**Hand-over after the customer visit: rework station for large boards**

The customer repairs server and telecom boards too costly to scrap. He needs a hot-gas rework station that removes one soldered part, cleans its site and sets a new one. It is a premium product: accuracy and safe heating come before price, but nobody pays for show. We expect 25 a year.

**Work**
- Boards to 610 x 914 mm, 0.8 to 6 mm thick; up to 15 kg on the table. Every point must be workable.
- Ball grid arrays to 110 mm and 0.5 kg; later a larger nozzle for 150 mm.
- Neighbouring parts stand up to 80 mm high, on both faces.
- The operator must see balls and pads together before the part goes down, and land it within 0.1 mm.
- The whole board must reach 150 °C within 10 minutes, so that it doesn't warp when the site is soldered lead-free.
- Old solder must come off without wiping the pads.
- A nozzle that meets something must not crush it.

**Site**
- Indoors, one shift, trained technicians.
- The bay is 2.4 m wide, 3.0 m deep and 2.2 m high, and must hold everything that sticks out or travels.
- At most 550 kg. It is rolled into place, then must stand firm.
- One five-pole 400 V, 32 A socket. Air at 6 bar, 2,000 l/min, on G1/2; nitrogen on G1/4.
- The customer's screens have VESA 100 mounts.

**Safety**
- One emergency stop must end heating and driven motion.
- Moving parts must leave the 25 mm finger gap of ISO 13854.

The maker is an ordinary machine builder with turning, milling, sheet work, welding and assembly. Castings, mouldings, printed parts, extrusions, circuit boards and coating can be bought from the usual suppliers.

The designer's answer:

**What moves, and what stays**

Something must cover 610 x 914 mm. A travelling head would save floor depth, but it would carry heaters, pickup and optics across the board on two long axes. I keep the head on one vertical line and move the board beneath it. Between looking and placing, the table stands still and the part only comes straight down.

The board's long side runs front to back. Turned the other way, a table of about 1,054 mm (914 plus 140 for walls and rails) with 914 travel and two 25 mm gaps needs 2,018 mm between the uprights. Uprights, console and guards add about 345, which leaves under 40 mm of the bay and no room for a drive beside the table. My way, the frame is 1,850 x 810 mm.

X carries Y. The X rails lie 765 mm apart on the bench. The Y rails travel with the table, over four blocks fixed at y = 180 and 302 mm. The nozzle stands at y = 160, so wherever the table is, the worked site lies close to its bearings. I estimate table and heater at 60 kg. With a 15 kg board, fully forward, the weight acts about 0.5 m ahead of the blocks: 75 x 9.81 x 0.5 = 370 N m, or 370 / 0.122 / 2 = 1.5 kN on each block, with 0.2 kN of plain weight on top. Size 15 blocks are usually rated at about 10 kN, so they take that; size 20 carries X.

**Frame and bridge**

At 25 a year a casting pattern doesn't pay. I weld sawn S235 tube, with folded uprights that also hide cables. Welding pulls a frame crooked, so the rails sit on welded pads milled afterwards. The bridge beam is 200 x 100 x 4 mm over 1,760 mm. The Z drive's rated 420 N bends it by 420 x 1760³ / (48 x 205,000 x 4.2 million) = 0.055 mm; twist from the head's overhang comes on top.

**Drives**

Belts would be cheaper, but they stretch under the table. X and Y get 16 x 10 ball screws and 1.9 N m steppers. At a third of holding torque each gives 2π x 0.63 x 0.88 / 0.010 = 350 N. X moves about 110 kg, which takes 110 N at 1 m/s², plus drag from wipers and chains.

Z has a 5 mm lead and a 1.2 N m motor: 2π x 0.4 x 0.85 / 0.005 = 427 N against a head of about 25 kg, or 245 N. The motor sits beside the screw and drives it by a 1:1 belt, which keeps the column short. If that belt breaks, a brake at the motor holds nothing, so the brake sits on the screw. It gives 0.5 N m; the head needs 245 x 0.005 / 2π = 0.2 N m.

**Seeing both faces at once**

Two cameras would need calibrating to each other. Instead, a box with a beam splitter slides in between part and board and gives one camera both images. Three screws tilt its mirror until they agree. The box is 152 mm high and rides 180 above the board, with 8 mm to the nozzle. That sets the Z stroke: 180 + 152 + 8 = 340 mm. It withdraws 350 mm, which leaves 63 mm between box and head cover. A steep 10 x 40 lead screw moves it.

**Heat from both sides**

Underneath, 28 tubes of 400 W make 11.2 kW. If all 15 kg were laminate and metal at about 900 J/kg K, 130 K would take 15 x 900 x 130 / 11,200 = 157 s without losses. Each tube is fed through a 1.2 mm orifice. Together these have a quarter of the gallery's area, so the tubes share the gas evenly. The stainless pan is 920 mm long and grows about 3 mm when 200 K hotter, so its fixings away from the middle are slotted.

Above, four heaters of 1.1 kW feed a centre zone and a rim zone. Plenum and nozzle hang loose on four shoulder screws and can rise 18 mm. When the nozzle meets something, only their weight rests on it, and a sensor stops Z after about 1.5 mm. At 50 mm/s the other 16.5 mm allow 0.33 s for stopping. The nozzle hangs in keyholes set outside a 156 mm square, so the larger one will fit. It is 164 mm tall, and the head's cover stays 94 mm above the board.

The pickup is a 12 mm tube with an all-metal 20 mm cup. At 0.8 bar of vacuum, its 16 mm inner lip holds 201 mm² x 0.08 = 16 N against 4.9 N. For old solder, a hot-gas tip with suction works 0.1 mm above the pads, set by a laser height sensor.

**Holding the board**

Two clamp bars grip the front and rear edges in 6 mm rebates with leaf springs, and the rear one leaves 2 mm for growth. The nozzle is 130 mm wide and a spring 20, so a spring set at least 65 + 10 = 75 mm beside the site leaves the nozzle free. The bars have threads for this every 40 mm, with one gap at the part tray. Nothing else stands above them: set screws lock them, and the tray's neck lies in a pocket 8 mm deep. Movable pins stop the hot middle from sagging.

**Making, wiring, building**

At this volume no piece earns a mould. Covers are laser-cut and folded. Stages are sawn or laser-cut 6061, then milled. Most hot parts are 304, and the belt cap is sintered PA12. Guides, screws, motors, heaters, valves and most controls are bought. Four large cable chains and one small one carry leads and hoses. The bottom heater's current runs in single 6 mm² cores, which bend more easily than one thick cable.

Frame and rails come first, then carriage, table, Y drive, electric panels, column, head, optics and console. Dowels bring the screw housings back to their places after service. A heating tube lifts out alone once the heater's cover and the layers under it are off.

**Check against the brief**

The model that follows lacks the changes asked for below; they hold up its release, the guarding first.

- Board size: met for holding and for the nozzle; the solder tip's reach is missed, as shown below. Travels are 610 and 914 mm, and the holder opens to about 918. Springs in fixed places, and lock screws and a tray on top of the bars, would keep the nozzle from coming right down within up to about 80 mm of the clamped edges. With movable springs and all else level with the bars, it comes down at every point.
- Thickness, 0.8 to 6 mm: the springs should press with 5 to 26 N each; to be tested.
- 15 kg on the table: met by guides and drives as worked above; sag at full overhang to be tested.
- Parts of 110 mm and 0.5 kg: met for size, with 128 inside the nozzle, and for carrying. Lifting an old part must also overcome the pull of its molten balls, which has to be worked out against the cup's spare 11 N. The 150 mm nozzle has its fixings, but isn't designed yet.
- 80 mm neighbours: met above, with 94. Below there are 100 mm to the heater and 82 over the support strips at the sides, but only 58 where the spot heater's hose comes through the rear wall, so it is missed there under the longest boards. The hose's hole must sit 80 - 58 = 22 mm lower, with a notch for the hose in the turned-up end of the heater's cover. Until then such boards may have to be turned round. Fixed cross bars over the heater would leave only 22 near the ends of boards longer than about 820 mm, and would carry nothing, so there are none. Support bars and spot heater also take room, but can be moved.
- 0.1 mm placing: to be tested. One full motor step turns the part 0.36°, or 0.49 mm at the corner of a 110 mm part, so the drive must divide its steps by ten.
- Seeing balls and pads together: met, with a field 150 mm square.
- 150 °C in 10 minutes: to be tested. The outer 15 to 38 mm of the largest board lie beyond the heater's openings.
- Solder removal without wiping: to be tested. The tip stands 132 mm beside and 69 behind the nozzle, so a full-size board must be turned round for the strips it can't reach. Two opposite corners, up to 132 x 69 mm, stay out of its reach even then. Missed there. The tip must move 69 mm forward, straight beside the nozzle, and its height sensor, now 37 mm behind it, into the same line on the same side, so that turning the board brings every point within reach of both; their room under the head's cover has to be worked out.
- Gentle contact: to be tested at full speed.
- Bay: met as drawn; the guarding asked for below must still fit in. Guards to screen measure about 2.1 m, and height is about 2.0 m. Table, part tray and chain sweep about 2.4 m of depth.
- Mass: 400 kg estimated, and the pieces may add up to nearer 460; met either way. Four levelling casters of 250 kg each let it roll and then stand.
- Supply: met. All heaters and controls draw 28 of 32 A on the worst phase.
- Air: the bottom heater takes up to 1,500 l/min. Whether the other 500 cover everything else has to be added up, then tested.
- VESA 100: met; the post's holes lie 100 mm apart.
- Emergency stop: by its circuit it cuts heaters and drives, drops the Z brake and locks the solder tip's cylinder; to be tested. Heaters and drives hang on one contactor each, and one can weld shut: each needs a second in series.
- Safe heating: cut-outs at all heaters trip a latching limiter, which opens the heaters' contactor; to be tested.
- Finger gap: 25.5 mm is left between carriage and upright as the carriage touches its buffers, but stopping 110 kg from 0.1 m/s in the spare 0.5 mm takes 110 x 0.1² / 2 / 0.0005 = 1,100 N, and under that force the rubber gives more than 0.5 mm. Missed in a knock: the carriage must be narrower on each side by what a test shows the rubber to give. Nozzle and solder tip must close on the board, the optics box passes 8 mm under the nozzle, and behind the bench the X drive's nut closes on its housings; I have no guard or light curtain at any of these places. That is missed until guarding is settled. A light curtain in front must stop all driven motion before a hand gets there, and fixed guards must keep hands out at the sides and back. A person can stand between curtain and bench, so motion may start again only from a reset button outside, in full view of that space, and the stop button and main switch must be in reach out there too. The distances of curtain and guards and the console's place have to be worked out; the bay has 3.0 - 2.4 = 0.6 m of depth left.
- Premium cost: not costed.

Some other weak spots stay open. The tray for new parts comes under the nozzle only with boards up to 797 mm. For the longest, Y must travel 914 - 797 = 117 mm further back, or the tray needs another place. The optics drive gives 20 N; about 9 kg at 1 m/s² takes 9, and drag takes an unknown share. It must be measured; above 11 N the motor must be stronger. Paired dowel holes may differ by 0.03 mm in spacing and bind at first assembly, so one of each pair in the base must become a slot.

design.py (build123d, millimetres) builds the pieces and their assembly, and ends with product, the parts list, where each made piece names the folder of its shop programs. Its other words: bodies: what moves as one, the first standing still; joins: how the copies of a body hold; joints: a tree, each at 0 in the pose drawn; stops: copies that meet at the end of a range; loops: pins that close a linkage; couples: gears, screws, belts and cables; cables: drawn only; order: each copy with the way it comes from, and how far; show: about six seconds of the product at work; carries: the load of its use; yearly: how many are made in a year; spec: the ratings, loads, sizes and flows of such a product; drives: what moves each axis; tools: tool points with their payload. Part 1 of 6:

FILE: design.py
"""Rework station for circuit boards to 610 x 914: a welded bench and bridge, an X-Y table with bottom heater
a hot-gas head with pickup and scavenger on a Z column, a sliding split-vision optics box and a console."""

import math
from collections import defaultdict, namedtuple
from functools import cache

from build123d import *


UP, DOWN, FRONT, BACK, LEFT, RIGHT = (0, 0, 1), (0, 0, -1), (0, -1, 0), (0, 1, 0), (-1, 0, 0), (1, 0, 0)
SIDES = (-1, 1)
CUT = Mode.SUBTRACT

# ---------------------------------------------------------------- frame
HALF = 925  # half the width
DEPTH = 810
BENCH_Z = 690
FOOT_Z = 105
TUBE = 45
RAIL_H = 80  # aprons, side rails and stretchers
TUBE_WALL, LEG_WALL, BEAM_WALL, APRON_WALL = 2, 3, 4, 5  # the front apron has the beam's wall
SEAT_T, DATUM_W, DATUM_H = 5, 2.5, 3  # the rails lie on welded pads, whose seats and datum edges are milled after welding
FOOT_T = 12
DOUBLER_T, GUARD_PAD, ARM_PAD = 8, 35, (100, 200)  # plates welded inside the uprights
RIVET_NUT_D, RIVET_NUT_L = 6, 10
PLATE_T, BENCH_T, LINER_T = 3, 2, 2  # uprights and shelf, bench top, inner faces of the uprights
INNER = HALF - TUBE
LEG_X = HALF - TUBE / 2
UPRIGHT_Y = 460
UPRIGHT_D = DEPTH - UPRIGHT_Y
APRON_Z = BENCH_Z - BENCH_T - RAIL_H
APRON_YS = (TUBE / 2, DEPTH - TUBE / 2)
X_RAIL_Z = BENCH_Z - BENCH_T + SEAT_T
BEARER_X = 300
SHELF_X, SHELF_Y, SHELF_R = 605, 85, 110
GUARD_D, GUARD_R, GUARD_OUT, GUARD_SPAN = 12, 30, 126, 290
GUARD_Y, GUARD_ZS = 495, (1197, 1472, 1718)
REGULATORS = ((58, 630, 1634), (72, 630, 1395))  # body size, y and z of the port
GAS_HOLES, GAS_HOLE_D = ((545, 1634), (545, 1565), (545, 1532)), 16
CABLE_SLOT_X, CABLE_SLOT_ZS, CABLE_SLOT = HALF - 26, (440, 540), (110, 22)
GLAND_Z, GLAND_D, CORD_D = 180, 25, 18  # the mains cord and the air hose pass the X stage inside the left upright
HOSE_X, HOSE_ZS, HOSE_HOLE_D = -904, (260, 1000), 20
CASTER_TURN = 105

# ---------------------------------------------------------------- bridge
BRIDGE_Z, BRIDGE_H = 1125, 650
SKIN_T, COVER_T = 2, 1.5
ROOF_Z = BRIDGE_H - SKIN_T
BEAM_W, BEAM_H = 200, 100
POST_W, POST_D, POST_WALL = 130, 35, 4
COLUMN_PAD_W, COLUMN_PAD_T, COLUMN_PAD_L = 70, TUBE - POST_D, 600  # milled square to the X rails' seats after welding
DOOR_X, DOOR_LIP = (67, INNER - 2), 25
REAR_X = (2, INNER - 2)
STOP_AT, START_AT, START_D = (-702, 193), (-702, 102), 25
BUTTON_HOLE = 22.5  # IEC 60947-5-1
SOCKETS = [(-362 + 29 * k, 64) for k in range(8)]
SOCKET_W, SOCKET_H = 17, 9  # miniature thermocouple panel jack
FAN_X, FAN_Z, FAN_SIZE, FAN_SQUARE = 250, 540, 120, 105
SWITCH_AT, COVER_EARTH_AT = (-280, 415), (14, 300)
PANEL_X, PANEL_W, PANEL_Y, PANEL_LIP = 480, 740, 240, 30
DIN_ZS, DIN_LENGTH = (330, 500), 700  # EN 60715, 35 x 7.5
IO_W, IO_H, IO_T, IO_INSET, IO_LIFT, IO_AT = 160, 100, 1.6, 5, 8, (200, 185)
PLUG_Y, BUS_PLUG_X, ZONE_PLUG_X = 42, 62, 39  # the board's outputs lie along its upper edge, its inputs along the lower
RELAY_PLUG_XS, COUPLE_PLUG_XS = range(-60, 11, 14), range(-66, 5, 10)

# ---------------------------------------------------------------- axes
X_RANGE, Y_RANGE, Z_RANGE = (-480, 130), (-724, 190), (-340, 0)  # on its buffers the carriage leaves 25 to either upright, ISO 13854
PICKUP_RANGE, OPTICS_RANGE, SCAVENGER_RANGE = (-35, 25), (0, 350), (-200, 0)
TABLE_LEAD, Z_LEAD, PICKUP_LEAD, OPTICS_LEAD = 10, 5, 2, 40
Guide = namedtuple("Guide", "width height total block_w block_l across along screw seat pitch gap")
GUIDE_20 = Guide(20, 17.5, 30, 44, 77.5, 32, 36, 5, 9, 60, 4.6)  # ISO 12090, size 20
GUIDE_15 = Guide(15, 15, 28, 34, 61.4, 26, 26, 4, 9.7, 60, 4.3)  # ISO 12090, size 15
GUIDE_9 = Guide(9, 6.5, 10, 20, 29, 15, 10, 3, 3, 20, 2)  # ISO 12090, miniature size 9
FRONT_RAIL_L, REAR_RAIL_L, Y_RAIL_L, Z_RAIL_L, OPTICS_RAIL_L, PICKUP_RAIL_L = 1780, 1720, 1105, 600, 720, 140
NEMA23, NEMA23_SQUARE, NEMA23_PILOT = 56.4, 47.14, 38.1  # NEMA 23
NEMA17, NEMA17_SQUARE, NEMA17_PILOT = 42.3, 31, 22  # NEMA 17
HOUSING, HOUSING_L, SPACER_L = 60, 34, 52
SCREW_D, JOURNAL_D, STUB_D, MOTOR_SHAFT_D = 16, 12, 10, 8
BEARING_D, BEARING_W = 28, 8  # 6001 and 7001
PILOT_D, PILOT_BEARING_D, PILOT_BEARING_W = 10, 22, 6  # 6900
END_FLOAT, ANVIL_STUB = 1.5, 5  # the Z screw's lower bearing floats so far each way; the optics screw stands so far out of its motor's back
PIN_D, PIN_SEAT, PIN_L, PIN_DEPTH, HOUSING_PIN_AT = 6, 5.98, 18, 12, (14, -16)  # two dowels, pressed into each bearing block, set it on its base
NUT_D, NUT_FLANGE_D, NUT_FLANGE_T, NUT_CIRCLE = 28, 48, 10, 38  # DIN 69051-5
NUT_BLOCK_W, NUT_BLOCK_H, NUT_BLOCK_L = 52, 44, 36
NUT_FRONT = NUT_FLANGE_T + 5  # the flange and the heads of its screws
OVERRUN, BUFFER_D, BUFFER_T, SHIM_T = 2, 38, 8, 0.3  # the overrun lies between a range's end and its stop
END_ROOM = OVERRUN + BUFFER_T
X_SCREW_L, Y_SCREW_L = (high - low + NUT_FRONT + NUT_BLOCK_L + 2 * END_ROOM for low, high in (X_RANGE, Y_RANGE))
SEAT_GRIP, TAKE_UP = 0.01, 2  # a ground journal's grip in its bearing, k5; how far a belt's motor slides each way
SENSOR_T, SENSOR_INSET, FLAG_GAP = 7, 8, 2
Z_PULLEY_D, Z_CENTRES = 30.7, 80  # HTD 5M, 20 teeth each
THETA_BIG_D, THETA_SMALL_D, THETA_CENTRES = 50.4, 9.7, 55  # GT2, 80 and 16 teeth

# ---------------------------------------------------------------- carriage and table, x from the table's middle, y from the bench's front
TABLE_X = 185
CARRIAGE_T, CARRIAGE_X, CARRIAGE_Y = 12, (-473, 530), (-4, 815)
WING_X, WING_Y = -556, (258, 588)
TAIL_X, TAIL_END = 425, 1112
X_BLOCK_X, X_NUT_X = 435, 100
Y_SCREW_X, Y_DRIVE_Y = 470, 1075
Y_NUT_Y = Y_DRIVE_Y - END_ROOM - Y_RANGE[1] - NUT_BLOCK_L
CARRIAGE_BEAM = (80, (50, 760), 24)  # width, y and depth
FLOAT_HOLE_D, FLOAT_SLEEVE_D, FLOAT_PLAY, WASHER_D, WASHER_T = 9, 6, 0.05, 12, 1  # the left Y blocks float 1.5 each way on sleeves, and follow the warm table
SIDE_HOUSING_H, SCREW_COVER_H = 116, 77.5
TABLE_HALF, WALL_T, TUB_HALF = 375, 10, 335
TUB_Y, TABLE_END = (-45, 885), 1060
SIDE_H, FRONT_H, TOP_RAIL_T, TOP_RAIL_X, TOP_RAIL_Y = 120, 108, 12, 330, -70
TABLE_TOP = SIDE_H + TOP_RAIL_T
LEDGE_Z, Y_RAIL_X, Y_BLOCK_YS = (20, 44), 365, (180, 302)
BOARD_X, BOARD_Y, BOARD_T, BOARD_Z = (-310, 290), (105, 600), 2.4, 145
CLAMP_W, CLAMP_T, CLAMP_LEDGE, BOARD_ROOM = 60, 12, 6, 2  # the rear bar is set off the board's edge, which slides under its fingers as it grows
FINGER_XS, FINGER_Y, FINGER_W, FINGER_T, FINGER_R = (-205, 195), -47, 20, 0.8, 3.2
FINGER_HOLES = (*range(-285, 196, 40), 275)  # the fingers are set clear of the nozzle; the part nest's neck lies in the gap
FINGER_TAIL, FINGER_ROOT, FINGER_REACH, FINGER_TAB = 8, 22, 55, 10
FINGER_RISE, FINGER_FALL, FINGER_FREE = 20, 30, 13  # degrees; free, the nose lies 3 lower, so that it presses a board of 0.8 with 5 N, of 1.6 with 9 N and of 6 with 26 N
SHOE_X, SHOE_W = (358, 390), 30
CLAMP_RAIL_Z, GUIDE_SHOE_T, GUIDE_SHOE_LEAD = 84, 15, 42  # each clamp bar's right end runs on a ball block, which keeps it square
GUIDE_SHOE_RELIEF = 11  # up to here the shoe passes outside the table's front, so that the holder opens for the longest board
NEST_X, NEST_Y, NEST_NECK_X, NEST_T, NEST_FENCE = (135, 245), (-150, -60), 210, 2, 8  # from the front clamp bar's rebate; the fences end level with the bar
SEAM_Y, SEAM_W, SEAM_D, FRONT_BAR_MITRE = 100, 2, 0.5, 60
SUPPORT_YS, SUPPORT_H, SUPPORT_PIN_XS, SUPPORT_GAP = (170, 270), 30, (-150, 150), 0.2  # the pins are set just under the cold board, and catch its sag
GROWTH_ROOM = 7  # the bars over the heater are fast at the right end only, and grow toward the left wall
PAN_HALF, PAN_Y, PAN_Z, PAN_T = 332, (-40, 880), (3, 39), 1  # the bottom heater, and the floor and air gap under it
PAN_FLOOR, PAN_TOP, HEATER_MIDDLE = PAN_Z[0] + PAN_T, PAN_Z[1], sum(PAN_Y) / 2
MAT_T, FOAM_X, GASKET_T, GASKET_SQUEEZE, CLOTH_T, COVER_EDGE_H = 15, (-292, 283), 1.6, 0.4, 0.5, 10
TUBE_COUNT, TUBE_PITCH, TUBE_FIRST, HEATER_TUBE_D, HEATER_TUBE_L, HEATER_Z = 28, 31, 1.5, 10, 572, 24
HEATER_TUBE_WALL, NIPPLE_D, NIPPLE_L, ORIFICE_D = 1.2, 8, 10, 1.2  # the 28 orifices have a quarter of the gallery's area, and pass 30 g/s at 4 bar
MANIFOLD_X, MANIFOLD_Y, GALLERY_X, GALLERY_D, GALLERY_THREAD, SERVICE_HOLE_D = (301, 327), (-30, 862), 317, 12.5, 14, 18  # gas and leads come in from behind, under the heater's face
BUSH_AT, BUSH_D, BUSH_BORE, BUSH_L, BUSH_COLLAR, BUSH_PLAY, BUSH_ROOM = (313, 22), 22, 18, 20, (26, 3), 0.2, 1.5  # the leads pass wall and pan in a ceramic bush; the pan has room to grow round it
GALLERY_PLUG_SIZE, SEAL_RING = (19, 3, 12, 6), (18, 1.5)  # DIN 908: collar, its height, thread's length and key; DIN 7603 A
SITE, PART, PART_T = (-35, 320), 110, 2  # the part that is worked on
STRIP_W, STRIP_HOLE_X, STRIP_Z, SUPPORT_W, SPOT_BAR_T, SPOT_SIZE, SPOT_H = 25, 319, (48, 60), 16, 5, 50, 63

# ---------------------------------------------------------------- column and head, from the nozzle's mouth
HEAD_Y, NOZZLE_Z = 160, 1228
COLUMN_Z, COLUMN_HALF, COLUMN_T, COLUMN_H = 1165, 55, 20, 719
Z_RAIL_X, Z_BLOCK_ZS, Z_NUT_Z, PAD_T = 38, (324, 480), 377, 24
Z_STOP_Z, Z_STOP = NOZZLE_Z + Z_NUT_Z - NUT_FRONT + Z_RANGE[0] - END_ROOM - COLUMN_Z, (38, 50, 40)  # its top, and its size
Z_SCREW_L, Z_STOP_PIN_ZS = COLUMN_H - HOUSING_L - Z_STOP_Z - 1, (Z_STOP_Z - 7, Z_STOP_Z - 27)
BRAKE_D, BRAKE_L, BRAKE_STUB_D, BRAKE_HUB_D, BRAKE_SCREW_Y = 37, 30, 8, 16, 16  # on the screw's lower end, so that no belt lies between it and the head
BRAKE_Z = Z_STOP_Z - Z_STOP[2] - BRAKE_L
DOWEL_D, DOWEL_SEAT, DOWEL_ZS = 8, 7.98, (120, 440)
TOP_PLATE_HALF, TOP_PLATE_Y, TOP_PLATE_T = 33, (-60, 80), 8
CAP_H, CAP_WALL = 62, 2.5
HEAD_T = 12
Z_CARRIAGE_Y, Z_CARRIAGE_Z, ARM_Z = 216, (292, 502), (292, 412)
COVER_HALF, COVER_Y, COVER_Z, COVER_BEVEL, COVER_LIP = 165, (-103, 108), (94, 556), 18, 28
NOTCH_HALF, NOTCH_Z = 93, 234
HEAD_PLATE_Y, PLATE_EARTH_AT, SIDE_EARTH_AT, TOP_EARTH_AT = 84, (-144, 535), (149, 470), (-122, -40)
CHEEK_T, CHEEK_Y, CHEEK_Z = 8, -95, (97, 300)
NOZZLE, NOZZLE_H, NOZZLE_T, FLANGE_T, DIFFUSER_Z = 130, 164, 1, 2, 60
PLENUM, PLENUM_WALL, PLENUM_FLOOR_T, PLENUM_H, PLENUM_LID_T, ZONE_D = 160, 3, 4, 22, 5, 90
PLENUM_Z = NOZZLE_H + FLANGE_T
LID_Z = PLENUM_Z + PLENUM_FLOOR_T + PLENUM_H
INSULATION, INSULATION_T, DECK_T = 164, 22, 10
LIFT, HANGER_AT = 18, 62  # plenum and nozzle hang loose on four shoulder screws, and lift off them when the nozzle meets anything
PICKUP_WAY_D, SLEEVE_WALL = 17, 1.5  # leaves the pickup tube 2.5 all round
FLANGE_HALF, KEYHOLE_AT, KEYHOLE_SLIDE, LATCH_AT, LATCH_TAB = 91, (84, 40), 6, (-70, -91), 10  # the fixings lie outside the largest nozzle, 156 square for parts of 150
LATCH_THREAD, LATCH_PIN_D = 8, 4
INSULATION_Z = LID_Z + PLENUM_LID_T
DECK_Z = INSULATION_Z + INSULATION_T + LIFT
TORCHES = ((0, -27), (0, 27), (-62, 0), (62, 0))  # two for the centre zone, two for the rim
TORCH_D, TORCH_L, TORCH_THREAD = 22, 118, 16
PICKUP_Z, SPINDLE_BLOCK_HALF, SPINDLE_BLOCK_H, PICKUP_PLATE_Y, PICKUP_PLATE_H = 382, 26, 40, 66, 70
PICKUP_TUBE_D, PICKUP_TUBE_WALL, PICKUP_TUBE_L, COLLAR_D, COLLAR_L = 12, 2, 340, 22, 36
THETA_PLATE_T, INDEX_R, CELL, CELL_Y, LEAD_AT = 5, 19, 12.7, 54, (63, 25)
LEAD_MOTOR_Z = 500
SCAVENGER_AT = (132, 69, 280)
SCAVENGER_BAR, SCAVENGER_L, STANDOFF_H, CYLINDER_L, GAS_Z, CUP_Z = 28, 54, 8, 270, 15, 42

# ---------------------------------------------------------------- optics, from the middle of the box's underside
OPTICS_Z, BOX_X, BOX_Y, BOX_H, BOX_WALL, BOX_LID = 1068, 122, 115, 152, 8, 3
WINDOW = (172, 160)
CAMERA_WINDOW_D = 40  # passes the corners of the field of 150 x 150
SPLITTER, MIRROR, FOCUS_H = (170, 206, 2), (120, 90, 3), 16  # the part hangs this far above the lid
MIRROR_GAP, MIRROR_SPRING_L, ADJUSTER_D, ADJUSTERS = 3, 8, 6, ((-40, -20), (40, -20), (0, 22))  # tilting the mirror brings the part's image into register with the board's
LAMP_X, LAMP_W, LAMP_L, LAMP_T, LAMP_HOLES, LAMP_LIFT, LAMP_PLUG_Y = 100, 20, 150, 1.6, 140, 5, 62
CAMERA_X, CAMERA_Z, CAMERA_D, CAMERA_WALL, LENS_Y = (-25, 110), (52, 137), 48, 5, 14.5
SHIELD_HALF, SHIELD_H, SHIELD_Y = 104, 77, -105
OPTICS_RAIL_YS, OPTICS_BLOCK_X, OPTICS_SCREW_Y, OPTICS_SCREW_Z = (62, 150), 75, 205, -27  # from the bridge's front
OPTICS_RAIL_Z = SKIN_T - SEAT_T
OPTICS_ARM_HALF, OPTICS_ARM_T, OPTICS_ARM_END = 118, 15, 472
OPTICS_SCREW_X, LEAD_BRACKET_T, OPTICS_NUT_L, OPTICS_MOTOR_L = (-70, 420), 12, 50, 48

# ---------------------------------------------------------------- console, from the middle of the screen
MONITOR_W, MONITOR_H, MONITOR_D, VESA = 540, 320, 40, 100  # VESA MIS-D 100
CONSOLE_POST_T, TRAY_T, TRAY_X, TRAY_Z, TRAY_L, TRAY_SLOPE = 4, 3, (-222, 178), (-214, -162), 220, 16
ARM_ELBOW = (65, -270)

# ---------------------------------------------------------------- cable chains
LINK_PITCH, CHAIN_FOOT, CHAIN_PAD = 40, 3, 22
LARGE_LINK, SMALL_LINK = (50, 28), (26, 20)  # width and height
HANGER_T, HANGER_DROP, HANGER_WS, HANGER_ENDS = 4, 37, (44, 80), (942, 980)
GUTTER_HALF, GUTTER_H, GUTTER_LAP = 30, 20, 60  # the trays that the chains lie on
X_TRAY_X, POWER_TRAY_Y, SIGNAL_TRAY_Y, OPTICS_TRAY_X, OPTICS_TRAY_Y, OPTICS_TAB_X = (-880, -535), (920, 1430), (660, 1100), (-30, 750), (512, 608), 545
X_CHAIN_Y, SIGNAL_CHAIN_X, POWER_CHAIN_X = 900, -516, -140


def frame_at(origin, x_dir, z_dir):
    return Plane(origin, x_dir, z_dir).location


def point(frame, at):
    return (frame * Pos(at)).position


def heading(frame, way):
    return point(frame, way) - frame.position


WORLD = Pos()
BENCH = Pos(0, 0, BENCH_Z)
APRONS = [Pos(0, y, APRON_Z + RAIL_H / 2) for y in APRON_YS]
SIDE_RAILS = [Pos(side * LEG_X, (TUBE + UPRIGHT_Y) / 2, APRON_Z + RAIL_H / 2) for side in SIDES]
SHELF = Pos(INNER, 0, FOOT_Z + RAIL_H)
UPRIGHT_H = BRIDGE_Z + ROOF_Z - FOOT_Z - FOOT_T
UPRIGHTS = [Pos(side * HALF, UPRIGHT_Y, FOOT_Z + FOOT_T) for side in SIDES]
BRIDGE = Pos(0, UPRIGHT_Y, BRIDGE_Z)
BEAM = BRIDGE * Pos(0, TUBE + BEAM_W / 2, SKIN_T + BEAM_H / 2)
POST = BRIDGE * Pos(0, TUBE - POST_D / 2, 0)
PANELS = [BRIDGE * Pos(side * PANEL_X, PANEL_Y, 0) for side in SIDES]
REAR_PANELS = [BRIDGE * Pos(side * sum(REAR_X) / 2, UPRIGHT_D, 0) * Rot(0, 0, 180) for side in SIDES]
CARRIAGE = Pos(TABLE_X, 0, X_RAIL_Z + GUIDE_20.total)
TABLE = CARRIAGE * Pos(0, 0, CARRIAGE_T + GUIDE_15.total - LEDGE_Z[0])
COLUMN = Pos(0, UPRIGHT_Y - COLUMN_T, COLUMN_Z)
HEAD = Pos(0, HEAD_Y, NOZZLE_Z)
PICKUP = HEAD * Pos(0, 0, PICKUP_Z)
SCAVENGER = HEAD * Pos(SCAVENGER_AT)
OPTICS = Pos(0, HEAD_Y, OPTICS_Z)
CONSOLE = Pos(815, 24, 1522) * Rot(0, 0, -36) * Rot(5, 0, 0)
TRAY_DECK = CONSOLE * Pos(0, MONITOR_D, TRAY_Z[0]) * Rot(TRAY_SLOPE, 0, 0)
MONITOR_ARM = Pos(HALF, 600, 1522)
GUARDS = [Pos(-HALF, GUARD_Y, z) for z in GUARD_ZS]
REGULATOR_PLACES = [Pos(-HALF, y, z) for _, y, z in REGULATORS]
CASTERS = [Pos(side * LEG_X, y, FOOT_Z) * Rot(0, 0, CASTER_TURN) for side in SIDES for y in APRON_YS]
FANS = [panel * Pos(FAN_X, COVER_T, FAN_Z) for panel in REAR_PANELS]
DIN_RAILS = [panel * Pos(0, -SKIN_T, z) for panel in PANELS for z in DIN_ZS]
IO_BOARD, CONTROLLER = [panel * Pos(IO_AT[0], -SKIN_T - IO_LIFT, IO_AT[1]) * Rot(90, 0, 0) for panel in PANELS]
CLAMP_YS = (BOARD_Y[0], BOARD_Y[1] + BOARD_ROOM)
CLAMP_BARS = [TABLE * Pos(0, y, TABLE_TOP) * Rot(0, 0, turn) for y, turn in zip(CLAMP_YS, (0, 180))]
GUIDE_SHOES = [Pos(point(bar, (0, CLAMP_LEDGE - CLAMP_W / 2, 0))) for bar in CLAMP_BARS]
LOCK_SHOES = [shoe * Rot(0, 0, 180) for shoe in GUIDE_SHOES]
FINGERS = [bar * Pos(x, FINGER_Y, CLAMP_T) for bar in CLAMP_BARS for x in FINGER_XS]
NEST = CLAMP_BARS[0] * Pos(0, 0, CLAMP_T - NEST_FENCE)
HEATER_TUBES = [TABLE * Pos(-MANIFOLD_X[0], TUBE_FIRST + k * TUBE_PITCH, HEATER_Z) for k in range(TUBE_COUNT)]
SPOT = TABLE * Pos(*SITE, STRIP_Z[1] + SPOT_BAR_T)
SPOT_TORCH = SPOT * frame_at((0, SPOT_SIZE / 2, 22), RIGHT, BACK)
SPLITTER_PLACE = OPTICS * Pos(0, 0, BOX_H / 2) * Rot(-45, 0, 0)
MIRROR_Y = (OPTICS_Z - TABLE.position.Z - BOARD_Z - FOCUS_H) / 2  # by way of the mirror the part lies as far from the camera as the board
LIDS = [OPTICS * Pos(0, 0, BOX_H), OPTICS * Rot(0, 180, 0)]
LAMPS = [lid * Pos(side * LAMP_X, 0, -BOX_LID - LAMP_LIFT - LAMP_T) for lid in LIDS for side in SIDES]

# A rail runs along its x and stands on its z = 0.
X_RAILS = [Pos(x, y, X_RAIL_Z) for x, y in zip((-865, -860), APRON_YS)]
X_BLOCKS = [Pos(TABLE_X + side * X_BLOCK_X, y, X_RAIL_Z) for y in APRON_YS for side in SIDES]
Y_RAILS = [TABLE * frame_at((side * Y_RAIL_X, TUB_Y[0], LEDGE_Z[0]), BACK, DOWN) for side in SIDES]
Y_BLOCKS = [rail * Pos(y - TUB_Y[0], 0, 0) for rail in Y_RAILS for y in Y_BLOCK_YS]
CLAMP_RAIL = TABLE * frame_at((TUB_HALF + WALL_T, TUB_Y[0], CLAMP_RAIL_Z), BACK, RIGHT)
CLAMP_BLOCKS = [CLAMP_RAIL * Pos(shoe.position.Y + GUIDE_SHOE_LEAD - TUB_Y[0], 0, 0) for shoe in GUIDE_SHOES]
Z_RAILS = [COLUMN * frame_at((side * Z_RAIL_X, 0, 0), UP, FRONT) for side in SIDES]
Z_BLOCKS = [rail * Pos(z + NOZZLE_Z - rail.position.Z, 0, 0) for rail in Z_RAILS for z in Z_BLOCK_ZS]
OPTICS_RAILS = [BRIDGE * frame_at((-200, y, OPTICS_RAIL_Z), RIGHT, DOWN) for y in OPTICS_RAIL_YS]
OPTICS_BLOCKS = [BRIDGE * frame_at((side * OPTICS_BLOCK_X, y, OPTICS_RAIL_Z), RIGHT, DOWN) for y in OPTICS_RAIL_YS for side in SIDES]
PICKUP_RAIL = PICKUP * frame_at((0, HEAD_PLATE_Y, -40), UP, FRONT)
PICKUP_BLOCKS = [PICKUP_RAIL * Pos(s, 0, 0) for s in (55, 95)]

# A ball screw runs along its z from the fixed housing, which stands on its y = -30. A nut block carries its load on its +y face.
X_SCREW_Z = 645
DRIVES = [frame_at((TABLE_X + X_NUT_X + NUT_BLOCK_L / 2 + X_RANGE[1] + END_ROOM, DEPTH + HOUSING / 2, X_SCREW_Z), UP, LEFT),
          CARRIAGE * frame_at((Y_SCREW_X, Y_DRIVE_Y, CARRIAGE_T + HOUSING / 2), RIGHT, FRONT),
          COLUMN * frame_at((0, -HOUSING / 2, COLUMN_H - HOUSING_L), RIGHT, DOWN)]
FAR_ENDS = [drive * Pos(0, 0, length) * Rot(0, 180, 0) for drive, length in zip(DRIVES, (X_SCREW_L, Y_SCREW_L))]
HOUSINGS = [*DRIVES, *FAR_ENDS]
BUFFERS = [*DRIVES[:2], COLUMN * Pos(0, -HOUSING / 2, Z_STOP_Z), *FAR_ENDS]
BRAKE = COLUMN * Pos(0, -HOUSING / 2, BRAKE_Z)
# Two dowels for each housing, then two for the Z stop. Each stands in its block's seating face, with its z toward the base.
PINS = [*([housing * frame_at((side * HOUSING_PIN_AT[0], -HOUSING / 2, HOUSING_PIN_AT[1]), RIGHT, FRONT) for side in SIDES] for housing in HOUSINGS),
        [COLUMN * frame_at((0, 0, z), RIGHT, BACK) for z in Z_STOP_PIN_ZS]]
LEAD_BUSH = TABLE * frame_at((BUSH_AT[0], TUB_Y[1] + WALL_T, BUSH_AT[1]), RIGHT, BACK)
NUTS = [frame_at((TABLE_X + X_NUT_X - NUT_BLOCK_L / 2, DEPTH + HOUSING / 2, X_SCREW_Z), BACK, RIGHT),
        CARRIAGE * frame_at((Y_SCREW_X, Y_NUT_Y, CARRIAGE_T + HOUSING / 2), LEFT, BACK),
        frame_at((0, DRIVES[2].position.Y, NOZZLE_Z + Z_NUT_Z), LEFT, UP)]
RISER_H, RISER_REAR = CARRIAGE.position.Z - X_SCREW_Z - NUT_BLOCK_H / 2, HOUSING / 2 + SENSOR_T + FLAG_GAP
MOTORS = [*(drive * Pos(0, 0, -HOUSING_L - SPACER_L) for drive in DRIVES[:2]), COLUMN * Pos(0, Z_CENTRES - HOUSING / 2, COLUMN_H)]
Z_PULLEYS = [COLUMN * Pos(0, y - HOUSING / 2, COLUMN_H + 10) for y in (0, Z_CENTRES)]
THETA_MOTOR = PICKUP * Pos(-THETA_CENTRES, 0, SPINDLE_BLOCK_H)
LEAD_MOTOR = HEAD * Pos(*LEAD_AT, LEAD_MOTOR_Z) * Rot(180, 0, 0)
CELL_Z = SPINDLE_BLOCK_H + THETA_PLATE_T
LEAD_NUT = PICKUP * Pos(*LEAD_AT, CELL_Z + CELL)
LEAD_BRACKETS = [BRIDGE * frame_at((x, OPTICS_SCREW_Y, OPTICS_SCREW_Z), FRONT, LEFT) for x in OPTICS_SCREW_X]
OPTICS_NUT = BRIDGE * frame_at((OPTICS_NUT_L / 2, OPTICS_SCREW_Y, OPTICS_SCREW_Z), FRONT, LEFT)
OPTICS_ARM_Z = BRIDGE_Z + OPTICS_RAIL_Z - GUIDE_15.total - OPTICS_Z  # its top

# A sensor stands on its z = 0, with its two screws along x, and switches when metal 1 to 3 above its face reaches its middle:
# the flag (X), the ball nut (Y, Z), the nut block (optics), the slide's plate (pickup), the hole in the pulley (rotation)
SENSORS = [*(housing * frame_at((0, HOUSING / 2, -SENSOR_INSET), RIGHT, BACK) for housing in (DRIVES[0], FAR_ENDS[0])),
           *(CARRIAGE * Pos(Y_SCREW_X, Y_NUT_Y + edge + end, CARRIAGE_T) for edge, end in zip((-NUT_FLANGE_T, NUT_BLOCK_L), Y_RANGE)),
           COLUMN * frame_at((0, 0, NUTS[2].position.Z + NUT_BLOCK_L - COLUMN_Z), UP, FRONT),
           *(BRIDGE * frame_at((end + side * OPTICS_NUT_L / 2, OPTICS_SCREW_Y - 20, 0), RIGHT, DOWN) for end, side in zip(OPTICS_RANGE, SIDES)),
           PICKUP * frame_at((-19, HEAD_PLATE_Y, PICKUP_PLATE_H + PICKUP_RANGE[1]), UP, FRONT),
           PICKUP * Pos(0, INDEX_R, CELL_Z),
           COLUMN * frame_at((0, 0, NUTS[2].position.Z - NUT_FLANGE_T + Z_RANGE[0] - COLUMN_Z), RIGHT, FRONT)]
SENSOR_BODIES = ["frame", "frame", "carriage", "carriage", "frame", "frame", "frame", "head", "pickup", "frame"]
# Two barrel sensors look across just above the heads of two of the plenum's shoulder screws. One of these rises into sight, and stops Z, wherever the nozzle is touched
TOUCH_D, TOUCH_Z = 5, DECK_Z + DECK_T + 8.5
TOUCH_SENSORS = [HEAD * frame_at((side * (NOTCH_HALF + CHEEK_T), -side * HANGER_AT, TOUCH_Z), UP, (side, 0, 0)) for side in SIDES]
# The height sensor measures the site before the scavenger's tip is brought to 0.1 above it
HEIGHT_SENSOR, HEIGHT_SENSOR_T, HEIGHT_LEAD_AT = HEAD * frame_at((SCAVENGER_AT[0], HEAD_PLATE_Y + HEAD_T, 120), RIGHT, BACK), 20, (85, 325)


class Chain:
    """A cable chain that leaves its fixed end along the frame's x and turns toward its z; it may droop on the way back."""

    def __init__(self, tag, size, bodies, frame, fixed, bend, moving, spread, droop=0, closing=None):
        self.tag, self.size, self.bodies, self.frame, self.counts, self.spread, self.droop = tag, size, bodies, frame, (fixed, bend, moving), spread, droop
        self.closing = closing or fixed + bend + moving - 1  # the pin that closes the loop
        self.turns = self.bent(0)
        places = [frame * Pos(x, 0, z) * Rot(0, -angle, 0) for x, z, angle in self.walk(self.turns)]
        self.foot, self.links, self.head = frame * Pos(-LINK_PITCH, 0, 0), places[:-1], places[-1]

    @staticmethod
    def walk(turns):
        x = z = angle = 0
        for turn in turns:
            angle += turn
            yield x, z, angle
            x, z = x + LINK_PITCH * math.cos(math.radians(angle)), z + LINK_PITCH * math.sin(math.radians(angle))

    def turns_for(self, shift, end):
        """The turn at each pin, with the bend rolled on by so many links and this turn at its two ends."""
        fixed, bend, moving = self.counts
        (first, part), droop = divmod(fixed + shift, 1), self.droop * moving / (moving - min(shift, 0))
        turns = [0] * (fixed + bend + moving)
        for k, turn in enumerate([end, *[(180 + droop - 2 * end) / (bend - 2)] * (bend - 2), end], int(first)):
            for pin, share in ((k, 1 - part), (k + 1, part)):
                turns[min(max(pin, 0), len(turns) - 1)] += share * turn
        turns[-1] -= droop
        return turns

    def end_of(self, turns):
        return list(self.walk(turns))[-1]

    def bent(self, shift):
        """The turns that give the chain its spread."""
        low, high = 0, 60
        for _ in range(24):
            end = (low + high) / 2
            low, high = (end, high) if self.end_of(self.turns_for(shift, end))[1] < self.spread else (low, end)
        return self.turns_for(shift, end)

    def rolled(self, travel):
        """The turns after the moving end has gone so far."""
        goal, shift = self.end_of(self.turns)[0] + travel, travel / 2 / LINK_PITCH
        for _ in range(5):
            shift += (goal - self.end_of(self.bent(shift))[0]) / 2 / LINK_PITCH
        return self.bent(shift)


CHAIN_LIFT = LARGE_LINK[1] / 2 + CHAIN_FOOT
HANGER_Z = CARRIAGE.position.Z - HANGER_DROP  # its top
X_SHELF_Z, SIGNAL_ARM_Z = 526, 105  # the tops of the two chain brackets
X_CHAIN = Chain("X", LARGE_LINK, ("frame", "carriage"), frame_at((-545, X_CHAIN_Y, X_SHELF_Z + CHAIN_LIFT), LEFT, UP), 2, 9, 6, HANGER_Z - X_SHELF_Z, 13)
SIGNAL_CHAIN = Chain("signal", LARGE_LINK, ("carriage", "table"), CARRIAGE * frame_at((SIGNAL_CHAIN_X, 640, CARRIAGE_T + CHAIN_LIFT), BACK, UP), 9, 6, 6, 113, 7)
POWER_CHAIN = Chain("power", LARGE_LINK, ("carriage", "table"), frame_at((TABLE_X + POWER_CHAIN_X, 927, HANGER_Z + CHAIN_LIFT), BACK, UP), 10, 7, 6, TABLE.position.Z + TABLE_TOP - HANGER_Z)
Z_CHAIN = Chain("Z", LARGE_LINK, ("frame", "head"), frame_at((0, 359, 1763), UP, FRONT), 4, 6, 4, 148)
OPTICS_CHAIN = Chain("optics", SMALL_LINK, ("frame", "optics"), frame_at((800, 585, 1045), LEFT, FRONT), 19, 4, 1, 100, closing=6)
CHAINS = (X_CHAIN, SIGNAL_CHAIN, POWER_CHAIN, Z_CHAIN, OPTICS_CHAIN)
HANGERS = [CARRIAGE * Pos(x, 0, 0) for x in (round(point(X_CHAIN.head, (CHAIN_PAD, 0, 0)).X) - TABLE_X + HANGER_WS[0] / 2 - 7, POWER_CHAIN_X)]

# Devices on the DIN rails: name, what is bought, width, height, depth, grams, colour, rail, places along it
DEVICES = [
    ("Mains terminals", "DIN terminal group 5 x 10 mm2, 57 A, with earth terminal on the rail", 52, 100, 48, 150, "grey", 0, [-300]),
    ("Logic supply", "DIN power supply 24 V 10 A 240 W, fused", 63, 125, 113, 1000, "light grey", 0, [-230]),
    ("Motor supply", "DIN power supply 48 V 10 A 480 W, fused", 85, 125, 128, 1500, "light grey", 0, [-138]),
    ("Valve island", "valve island 24 V: gas changeover, five proportional valves, the bottom heater's for 1500 l/min, 5/3 and rod lock valves, pressure switches", 180, 100, 70, 1700, "light grey", 0, [20]),
    ("Vacuum ejector", "vacuum ejector 24 V with valve, filter and vacuum switch", 22, 100, 70, 160, "black", 0, [150, 190]),
    ("Dump valve", "safety exhaust valve 3/2, 24 V, normally closed", 26, 100, 70, 250, "dark grey", 0, [218]),
    ("Heater terminals", "DIN terminal group 16 x 4 mm2, 32 A, with earth terminals", 100, 80, 48, 220, "grey", 0, [285]),
    ("Breaker", "circuit breaker with residual-current trip, 4-pole C32 30 mA 400 V", 72, 85, 70, 450, "white", 1, [-312]),
    ("Control breaker", "circuit breaker 1-pole C10 230 V", 18, 85, 70, 120, "white", 1, [-263]),
    ("Contactor", "contactor 3-pole 38 A, coil 24 V with diode", 45, 85, 92, 450, "dark grey", 1, [-230, -182]),
    ("Safety relay", "two-channel safety relay 24 V with monitored start", 22.5, 100, 115, 200, "yellow", 1, [-146]),
    ("Temperature limiter", "latching safety temperature limiter 24 V, EN 14597, with inputs for a cut-out loop and a pressure switch", 45, 100, 100, 250, "light grey", 1, [-105]),
    ("Heater relay", "solid-state relay 25 A 230 V with heat sink and fuse", 45, 100, 110, 450, "black", 1, [-40 + 65 * k for k in range(6)]),
    ("Tip controller", "temperature controller with fused solid-state output 230 V 3 A", 22.5, 100, 100, 150, "dark grey", 1, [335]),
    ("Signal terminals", "DIN terminal group 32 x 2.5 mm2, 24 A", 170, 50, 45, 300, "grey", 2, [-200]),
    ("Lamp driver", "four-channel LED dimmer 24 V 1 A", 35, 90, 60, 110, "dark grey", 2, [-40]),
    ("Stepper drive", "closed-loop stepper drive 48 V 5 A with brake output", 34, 118, 76, 280, "black", 3, [-280 + 80 * k for k in range(6)]),
]
DEVICE_PLACES = {name: [DIN_RAILS[rail] * Pos(x, -7.5, 0) for x in xs] for name, *_, rail, xs in DEVICES}

# ---------------------------------------------------------------- screws
# Screws on the moving stages, screws that clamp less than their diameter of metal, and all set screws but the clamp bars' go in with medium thread locker.
# Earth screws have toothed washers instead; screws in the heaters are stainless and go in with anti-seize paste.
PITCH = {3: 0.5, 4: 0.7, 5: 0.8, 6: 1, 8: 1.25, 10: 1.5, 12: 1.75, 14: 1.5, 16: 1}  # the gallery's ends and the gas heaters' noses have fine threads
FINE = {5: 0.5, 6: 0.5, 12: 1, 24: 1}  # barrel sensors, mirror adjusters, and the scavenger's heater and filter
CLEAR = {3: 3.4, 4: 4.5, 5: 5.5, 6: 6.6}  # ISO 273, medium
COUNTERBORE = {3: 6.5, 4: 8, 5: 10, 6: 11}
CAP, BUTTON, GRUB, THUMB, SHOULDER = "Cap screw", "Button screw", "Set screw", "Thumb screw", "Shoulder screw"
Shoulder = namedtuple("Shoulder", "standard d play thread")
SHOULDERS = {4: Shoulder("DIN 923", 5.5, 0.1, 6), 8: Shoulder("ISO 7379", 10, 0, 13)}  # named by the shoulder's length, which is made longer by the play
FASTENERS = defaultdict(list)


class Screws:
    """One joint's screws. Their heads bear at `points` in each of `frames` and look along `way`; the thread begins `grip` under the head.
    sunk: the depth of the counterbore. paired: the same again on the other side of x = 0."""

    def __init__(self, kind, d, length, grip, body, frames, way, points, sunk=0, paired=False):
        self.d, self.length, self.grip, self.sunk, self.name = d, length, grip, sunk, f"{kind} M{d}x{length}"
        self.reach = SHOULDERS[d].thread if kind == SHOULDER else length - grip
        seats = [(p, way) for p in points] + [((-p[0], *p[1:]), (-way[0], *way[1:])) for p in points if paired]
        self.places = [frame * Plane(p, z_dir=w).location for frame in (frames if isinstance(frames, list) else [frames]) for p, w in seats]
        self.copies = [f"{self.name}-{len(FASTENERS[kind, d, length]) + k + 1}" for k in range(len(self.places))]
        FASTENERS[kind, d, length] += [(place, body) for place in self.places]

    def seats(self, frame, below=0):
        return [frame.inverse() * place * Pos(0, 0, -below) for place in self.places]


def grid(xs, ys, zs):
    """Every combination of the given coordinates; each is a number or several."""
    xs, ys, zs = ([v] if isinstance(v, (int, float)) else v for v in (xs, ys, zs))
    return [(x, y, z) for x in xs for y in ys for z in zs]


def both(size):
    return (-size, size)


def rail_holes(guide, length):
    count = int((length - guide.pitch / 2) // guide.pitch) + 1
    return [(length - (count - 1) * guide.pitch) / 2 + k * guide.pitch for k in range(count)]


def rail_screws(guide, rail_length, length, body, rails):
    return Screws(CAP, guide.screw, length, guide.seat, body, rails, UP, grid(rail_holes(guide, rail_length), 0, guide.seat))


def shoulder_screws(d, length, body, frame, way, feet):
    """They are drawn tight on their shoulders, which stand at `feet`; what lies under their heads is free to slide."""
    grip = length + SHOULDERS[d].play
    return Screws(SHOULDER, d, length, grip, body, frame, way, [tuple(Vector(foot) + Vector(way) * grip) for foot in feet])


def block_screws(guide, length, grip, body, blocks, sunk=0):
    return Screws(CAP, guide.screw, length, grip, body, blocks, UP, grid(both(guide.along / 2), both(guide.across / 2), guide.total + grip), sunk)


def nut_block_screws(kind, length, grip, body, nut, sunk=0):
    return Screws(kind, 5, length, grip, body, nut, BACK, grid(both(20), NUT_BLOCK_H / 2 + grip, (10, 26)), sunk)


def square(size, z):
    return grid(both(size / 2), both(size / 2), z)


def chain_screws(chain, foot_length, length, packing=0):
    """The two screws of the fixed end and the two of the moving end."""
    width, height = chain.size
    return (Screws(CAP, 4, foot_length, CHAIN_FOOT, chain.bodies[0], chain.foot, UP, grid(LINK_PITCH - CHAIN_PAD, both(width / 2 + 7), -height / 2)),
            Screws(CAP, 4, length, CHAIN_FOOT + packing, chain.bodies[1], chain.head, DOWN, grid(CHAIN_PAD, both(width / 2 + 7), height / 2)))


# frame and bridge
BENCH_SCREWS = Screws(BUTTON, 4, 12, BENCH_T, "frame", BENCH, UP, [*grid(both(LEG_X), (157, 298), 0), (-LEG_X, TUBE / 2, 0)])
APRON_SCREWS = Screws(BUTTON, 6, 10, 0, "frame", APRONS[0], FRONT, grid(730, -TUBE / 2, 0), paired=True)
FRONT_RAIL_SCREWS = rail_screws(GUIDE_20, FRONT_RAIL_L, 20, "frame", X_RAILS[0])
REAR_RAIL_SCREWS = rail_screws(GUIDE_20, REAR_RAIL_L, 20, "frame", X_RAILS[1])
GUARD_SCREWS = Screws(CAP, 6, 20, PLATE_T + DOUBLER_T, "frame", GUARDS, RIGHT, grid(PLATE_T + DOUBLER_T, (0, GUARD_SPAN), 0))
REGULATOR_SCREWS = [Screws(CAP, 5, 10, 3 + PLATE_T, "frame", place, LEFT, grid(-3, (size + 12) / 2, both(size / 2 + 10))) for place, (size, *_) in zip(REGULATOR_PLACES, REGULATORS)]
DOOR_XS, REAR_XS = (170, 780), both(300)
DOOR_SCREWS = [Screws(BUTTON, 4, 8, SKIN_T + COVER_T, "frame", BRIDGE, way, grid(DOOR_XS, 16, z), paired=True) for way, z in ((UP, BRIDGE_H), (DOWN, 0))]
REAR_SCREWS = [Screws(BUTTON, 4, 8, SKIN_T + COVER_T, "frame", REAR_PANELS, way, grid(REAR_XS, 16, z)) for way, z in ((UP, BRIDGE_H), (DOWN, 0))]
PANEL_TOP_SCREWS = Screws(BUTTON, 4, 8, 2 * SKIN_T, "frame", PANELS, UP, grid(both(300), -20, BRIDGE_H))
PANEL_FOOT_SCREWS = Screws(BUTTON, 4, 8, SKIN_T, "frame", PANELS, UP, grid(both(360), -20, 2 * SKIN_T + BEAM_H))
DIN_SCREWS = [Screws(BUTTON, 4, 6, 1 + SKIN_T, "frame", DIN_RAILS[2 * k:2 * k + 2], FRONT, grid((-340, 125, 340), -1, 0)) for k in range(2)]
IO_HOLES = grid(both(IO_W / 2 - IO_INSET), both(IO_H / 2 - IO_INSET), IO_T)
IO_SCREWS = [Screws(BUTTON, 3, 6, IO_T, "frame", place, UP, IO_HOLES) for place in (IO_BOARD, CONTROLLER)]
LUG_T, LOCK_WASHER_T = 1, 0.6
EARTH_SCREWS = Screws(BUTTON, 5, 8, SKIN_T + LUG_T + LOCK_WASHER_T, "frame", PANELS, FRONT, [(-230, -SKIN_T - LUG_T - LOCK_WASHER_T, 160)])
FRAME_EARTH_SCREW = Screws(BUTTON, 5, 8, LUG_T + LOCK_WASHER_T, "frame", BEAM, UP, [(-840, -70, BEAM_H / 2 + LUG_T + LOCK_WASHER_T)])
COVER_EARTHS = [*(BRIDGE * frame_at((side * DOOR_X[1], *COVER_EARTH_AT), DOWN, (-side, 0, 0)) for side in SIDES),
                *(panel * frame_at(((REAR_X[1] - REAR_X[0]) / 2, *COVER_EARTH_AT), DOWN, LEFT) for panel in REAR_PANELS),
                *(HEAD * frame_at((side * SIDE_EARTH_AT[0], COVER_Y[0] + COVER_T, SIDE_EARTH_AT[1]), UP, BACK) for side in SIDES),
                HEAD * frame_at((*TOP_EARTH_AT, COVER_Z[1]), BACK, DOWN)]
HEAD_EARTH_SCREW = Screws(BUTTON, 5, 10, LUG_T + LOCK_WASHER_T, "head", HEAD * frame_at((PLATE_EARTH_AT[0], HEAD_PLATE_Y, PLATE_EARTH_AT[1]), DOWN, FRONT), UP, [(0, 0, LUG_T + LOCK_WASHER_T)])
FAN_SCREWS = [Screws(BUTTON, 4, 10, COVER_T, "frame", fan, FRONT, grid(both(FAN_SQUARE / 2), -COVER_T, both(FAN_SQUARE / 2))) for fan in FANS]
X_SHELF, X_SHELF_LEG = Pos(X_CHAIN.frame.position.X + CHAIN_PAD, DEPTH, X_SHELF_Z), 147
X_SHELF_SCREWS = Screws(CAP, 5, 10, HANGER_T, "frame", X_SHELF, BACK, grid(both(12), HANGER_T, X_SHELF_LEG - 13))

# ball screw drives, in the order X, Y, Z
DRIVE_BODIES, NUT_BODIES, ROTOR_BODIES = ("frame", "carriage", "frame"), ("carriage", "table", "head"), ("x screw", "y screw", "z screw")
HOUSING_SCREWS = [Screws(CAP, 5, 35, 28, body, [DRIVES[k], *FAR_ENDS[k:k + 1]], BACK, grid(both(21), -2, -8), sunk=32) for k, body in enumerate(DRIVE_BODIES)]
MOTOR_SCREWS = [Screws(CAP, 5, 65, SPACER_L + 5, body, motor, DOWN, square(NEMA23_SQUARE, -5)) for motor, body in zip(MOTORS[:2], DRIVE_BODIES)]
NUT_HOLES = square(NUT_CIRCLE * math.cos(math.radians(45)), -NUT_FLANGE_T)
NUT_SCREWS = [Screws(CAP, 5, 20, NUT_FLANGE_T, body, nut, DOWN, NUT_HOLES) for nut, body in zip(NUTS, NUT_BODIES)]
COUPLING_SCREWS = [[Screws(GRUB, 4, 6, 0, body, drive, BACK, [(0, d / 2 + 5.5, z)]) for d, z in ((STUB_D, -56), (MOTOR_SHAFT_D, -73))] for drive, body in zip(DRIVES[:2], ROTOR_BODIES)]
Z_PULLEY_SCREWS = [Screws(GRUB, 4, 6, 0, body, pulley, way, [(0, way[1] * (d / 2 + 5.5), 3.5)]) for pulley, body, d, way in zip(Z_PULLEYS, ("z screw", "z motor"), (STUB_D, MOTOR_SHAFT_D), (FRONT, BACK))]
SENSOR_SCREWS = [Screws(BUTTON, 4, length, 4 + packing, body, sensor, UP, grid(both(10), 0, 4), sunk=SENSOR_T - 4)
                 for sensor, body, length, packing in zip(SENSORS, SENSOR_BODIES, [12] * 8 + [8, 12], (0, 0, 0, 0, 0, SKIN_T, SKIN_T, 0, 0, 0))]

# carriage
X_BLOCK_SCREWS = block_screws(GUIDE_20, 12, 6.5, "carriage", X_BLOCKS, sunk=5.5)
Y_BLOCK_GRIP = 30
Y_BLOCK_SCREWS = [block_screws(GUIDE_15, 35, Y_BLOCK_GRIP + play + WASHER_T, "carriage", blocks) for blocks, play in ((Y_BLOCKS[:2], FLOAT_PLAY), (Y_BLOCKS[2:], 0))]
BEAM_SCREWS = Screws(CAP, 5, 20, 6.5, "carriage", CARRIAGE, UP, grid((Y_RAIL_X - 28, Y_RAIL_X + 28), (70, 420, 580, 740), 6.5), sunk=5.5, paired=True)
X_NUT_SCREWS = nut_block_screws(CAP, 75, RISER_H + 6.5, "carriage", NUTS[0], sunk=5.5)
FLAG_SCREWS = Screws(BUTTON, 4, 10, SKIN_T, "carriage", NUTS[0], RIGHT, grid(RISER_REAR + SKIN_T, 35, (8, 28)))
HANGER_SCREWS = [Screws(CAP, 5, 12, HANGER_T, "carriage", hanger, DOWN, grid(both(width / 2 - 10), 806, -HANGER_T)) for hanger, width in zip(HANGERS, HANGER_WS)]
SIDE_HOUSING_SCREWS = [Screws(BUTTON, 4, 10, COVER_T, "carriage", CARRIAGE, FRONT, grid((-540, -495), WING_Y[0] - COVER_T, CARRIAGE_T / 2)),
                       Screws(BUTTON, 4, 10, COVER_T, "carriage", CARRIAGE, LEFT, grid(WING_X - COVER_T, (300, 440), CARRIAGE_T / 2))]
SCREW_COVER_SCREWS = Screws(BUTTON, 4, 10, COVER_T, "carriage", CARRIAGE, RIGHT, grid(CARRIAGE_X[1] + COVER_T, (40, 380, 720, 1060), CARRIAGE_T / 2))
JUNCTION = CARRIAGE * Pos(SIGNAL_CHAIN_X, 420, CARRIAGE_T) * Rot(0, 0, 90)
JUNCTION_SCREWS = Screws(CAP, 4, 10, 3, "carriage", JUNCTION, UP, grid(both(78), 0, 3))
SIGNAL_TRAY = CARRIAGE * Pos(SIGNAL_CHAIN_X, 0, CARRIAGE_T)
SIGNAL_TRAY_SCREWS = Screws(BUTTON, 4, 10, COVER_T, "carriage", SIGNAL_TRAY, UP, grid(GUTTER_HALF + 4, (690, 790), COVER_T))

# table
WALL_X = TUB_HALF + WALL_T / 2
# Each of the table's three long rails is clamped to its bar and is the jig for its own threads; rail and bar then stay a pair.
Y_RAIL_SCREWS = rail_screws(GUIDE_15, Y_RAIL_L, 20, "table", Y_RAILS)
LEDGE_SCREWS = Screws(CAP, 5, 40, TABLE_HALF - TUB_HALF - WALL_T, "table", TABLE, RIGHT, grid(TABLE_HALF, (*range(12, 1000, 150), 1032), sum(LEDGE_Z) / 2), paired=True)
FRONT_SCREWS = Screws(CAP, 5, 20, WALL_T, "table", TABLE, FRONT, grid(WALL_X, TUB_Y[0] - WALL_T, (20, 98)), paired=True)
REAR_WALL_SCREWS = Screws(BUTTON, 5, 20, WALL_T, "table", TABLE, RIGHT, grid(TUB_HALF + WALL_T, TUB_Y[1] + WALL_T / 2, (64, 104)), paired=True)
TOP_RAIL_SCREWS = Screws(CAP, 4, 16, 7.5, "table", TABLE, UP, grid(WALL_X, range(-10, TABLE_END, 172), SIDE_H + 7.5), sunk=4.5, paired=True)
REAR_BAR_SCREWS = Screws(CAP, 5, 20, WALL_T, "table", TABLE, BACK, grid(353, TABLE_END + WALL_T, (sum(LEDGE_Z) / 2, SIDE_H + TOP_RAIL_T / 2)), paired=True)
FRONT_BAR_SCREWS = Screws(CAP, 5, 20, WALL_T, "table", TABLE, BACK, grid((-300, 0, 300), TUB_Y[0], 68))
TRIM_SCREWS = Screws(BUTTON, 5, 10, 0, "table", TABLE, FRONT, grid((-275, 0, 275), TUB_Y[0] - WALL_T, 10))
FRONT_PAIR_SCREWS = Screws(BUTTON, 4, 10, 0, "table", TABLE, FRONT, grid((-112, -85), TUB_Y[0] - WALL_T, 6))
FLOOR_SCREWS = Screws(BUTTON, 4, 10, COVER_T, "table", TABLE, DOWN, [*grid(WALL_X, range(0, TUB_Y[1], 210), -COVER_T), *grid(150, (TUB_Y[0] - WALL_T / 2, TUB_Y[1] + WALL_T / 2), -COVER_T)], paired=True)
TABLE_EARTH_SCREW = Screws(BUTTON, 5, 10, LUG_T + LOCK_WASHER_T, "table", TABLE * frame_at((-40, TUB_Y[1] + WALL_T, 100), RIGHT, BACK), UP, [(0, 0, LUG_T + LOCK_WASHER_T)])
NUT_ARM_T, NUT_ARM_Y = 8, (Y_NUT_Y - 18, Y_NUT_Y + NUT_BLOCK_L)
NUT_ARM_SCREWS = Screws(BUTTON, 5, 16, NUT_ARM_T, "table", TABLE, UP, grid((353, 367), (NUT_ARM_Y[0] + 8, NUT_ARM_Y[1] - 8), LEDGE_Z[1] + NUT_ARM_T))
Y_NUT_SCREWS = nut_block_screws(BUTTON, 16, NUT_ARM_T, "table", NUTS[1])
SIGNAL_ARM = TABLE * Pos(-TUB_HALF - WALL_T, point(SIGNAL_CHAIN.head, (CHAIN_PAD, 0, 0)).Y, SIGNAL_ARM_Z)
SIGNAL_ARM_SCREWS = Screws(BUTTON, 5, 12, HANGER_T, "table", SIGNAL_ARM, LEFT, grid(-HANGER_T, -5, (-40, -22)))
HEATER_BOX, HEATER_BOX_HALF, HEATER_BOX_D, HEATER_BOX_H = TABLE * Pos(165, TABLE_END, 85), 165, 110, 150  # behind the clamp bar of the longest board, and clear of the nozzle at that board's edge
HEATER_BOX_SCREWS = Screws(CAP, 5, 20, WALL_T, "table", HEATER_BOX, BACK, grid(both(130), WALL_T, -10))
PAN_SCREW_YS, PAN_SCREW_Z = (60, HEATER_MIDDLE, 790), 23
PAN_SCREWS = Screws(BUTTON, 4, 12, PAN_T + TUB_HALF - PAN_HALF, "table", TABLE, LEFT, grid(PAN_HALF - PAN_T, PAN_SCREW_YS, PAN_SCREW_Z), paired=True)
HEATER_SCREW_XS, HEATER_SCREW_YS = both(MANIFOLD_X[0] + 6)[::-1], [HEATER_MIDDLE + 144 * k for k in range(-3, 4)]
MANIFOLD_SCREWS = Screws(BUTTON, 4, 6, PAN_T, "table", TABLE, DOWN, grid(HEATER_SCREW_XS, HEATER_MIDDLE, PAN_Z[0]))
MANIFOLD_END_SCREWS = shoulder_screws(4, 1, "table", TABLE, DOWN, grid(HEATER_SCREW_XS, HEATER_SCREW_YS[::6], PAN_FLOOR))
HEATER_COVER_Z = PAN_TOP + GASKET_T + CLOTH_T
HEATER_COVER_SCREWS = shoulder_screws(4, 3, "table", TABLE, UP, grid(HEATER_SCREW_XS, HEATER_SCREW_YS, PAN_TOP))
STRIP_SCREWS = Screws(CAP, 4, 35, STRIP_W, "table", TABLE, LEFT, grid(TUB_HALF - STRIP_W, (45, 445, 795), sum(STRIP_Z) / 2), paired=True)
STRIPS = [TABLE * Pos(0, 0, sum(STRIP_Z) / 2) * Rot(0, turn, 0) for turn in (180, 0)]
STRIP_HOLES = [SITE[1] + 50 * k for k in range(-6, 11)]
SPOT_BAR_SCREW = Screws(THUMB, 5, 16, SPOT_BAR_T, "table", TABLE, UP, [(STRIP_HOLE_X, SITE[1], STRIP_Z[1] + SPOT_BAR_T)])
SUPPORTS = [TABLE * Pos(0, y, STRIP_Z[1]) for y in SUPPORT_YS]
SUPPORT_SCREWS = Screws(THUMB, 5, 40, SUPPORT_H, "table", SUPPORTS, UP, [(STRIP_HOLE_X, 0, SUPPORT_H)])
SPOT_SCREWS = Screws(THUMB, 5, 16, 2 * SPOT_BAR_T, "table", SPOT, UP, grid(both(38), 0, SPOT_BAR_T))
SHOE_SCREWS = Screws(CAP, 4, 16, 7.5, "table", [*GUIDE_SHOES, *LOCK_SHOES], UP, grid(383, both(8), 7.5), sunk=4.5)
LOCK_SCREWS = Screws(GRUB, 6, 12, 0, "table", [*GUIDE_SHOES, *LOCK_SHOES], UP, [(364, 0, CLAMP_T)])  # flush, so that the nozzle passes over them
CLAMP_RAIL_SCREWS = rail_screws(GUIDE_15, Y_RAIL_L, 16, "table", CLAMP_RAIL)
CLAMP_BLOCK_SCREWS = block_screws(GUIDE_15, 20, GUIDE_SHOE_T, "table", CLAMP_BLOCKS)
NEST_SCREWS = Screws(BUTTON, 4, 6, NEST_T, "table", NEST, UP, grid((NEST_NECK_X + 8, NEST_X[1] - 8), -36, NEST_T))
BUMPERS = [TABLE * frame_at((side * 360, TUB_Y[0] - WALL_T, 11), RIGHT, FRONT) for side in SIDES]
FINGER_SCREWS = Screws(THUMB, 5, 12, FINGER_T, "table", FINGERS, UP, [(0, 0, FINGER_T)])

# column and head
COLUMN_SCREWS = Screws(CAP, 6, 20, 13, "frame", COLUMN, FRONT, grid(both(15), 7, (20, 200, 380, 550)), sunk=7)
Z_RAIL_SCREWS = rail_screws(GUIDE_15, Z_RAIL_L, 20, "frame", Z_RAILS)
TOP_PLATE_SCREWS = Screws(CAP, 5, 16, TOP_PLATE_T, "frame", DRIVES[2], DOWN, [*square(NEMA23_SQUARE, -HOUSING_L - TOP_PLATE_T), *grid(both(15), -40, -HOUSING_L - TOP_PLATE_T)])
Z_MOTOR_SCREWS = Screws(CAP, 5, 20, TOP_PLATE_T + 5, "frame", MOTORS[2], UP, square(NEMA23_SQUARE, TOP_PLATE_T))
Z_STOP_SCREWS = Screws(CAP, 5, 50, Z_STOP[1] - 8, "frame", COLUMN, FRONT, grid(both(12), 8 - Z_STOP[1], (Z_STOP_Z - 26, Z_STOP_Z - 14)), sunk=8)
BRAKE_SCREWS = Screws(CAP, 3, 35, BRAKE_L, "frame", BRAKE, DOWN, grid(0, both(BRAKE_SCREW_Y), 0))
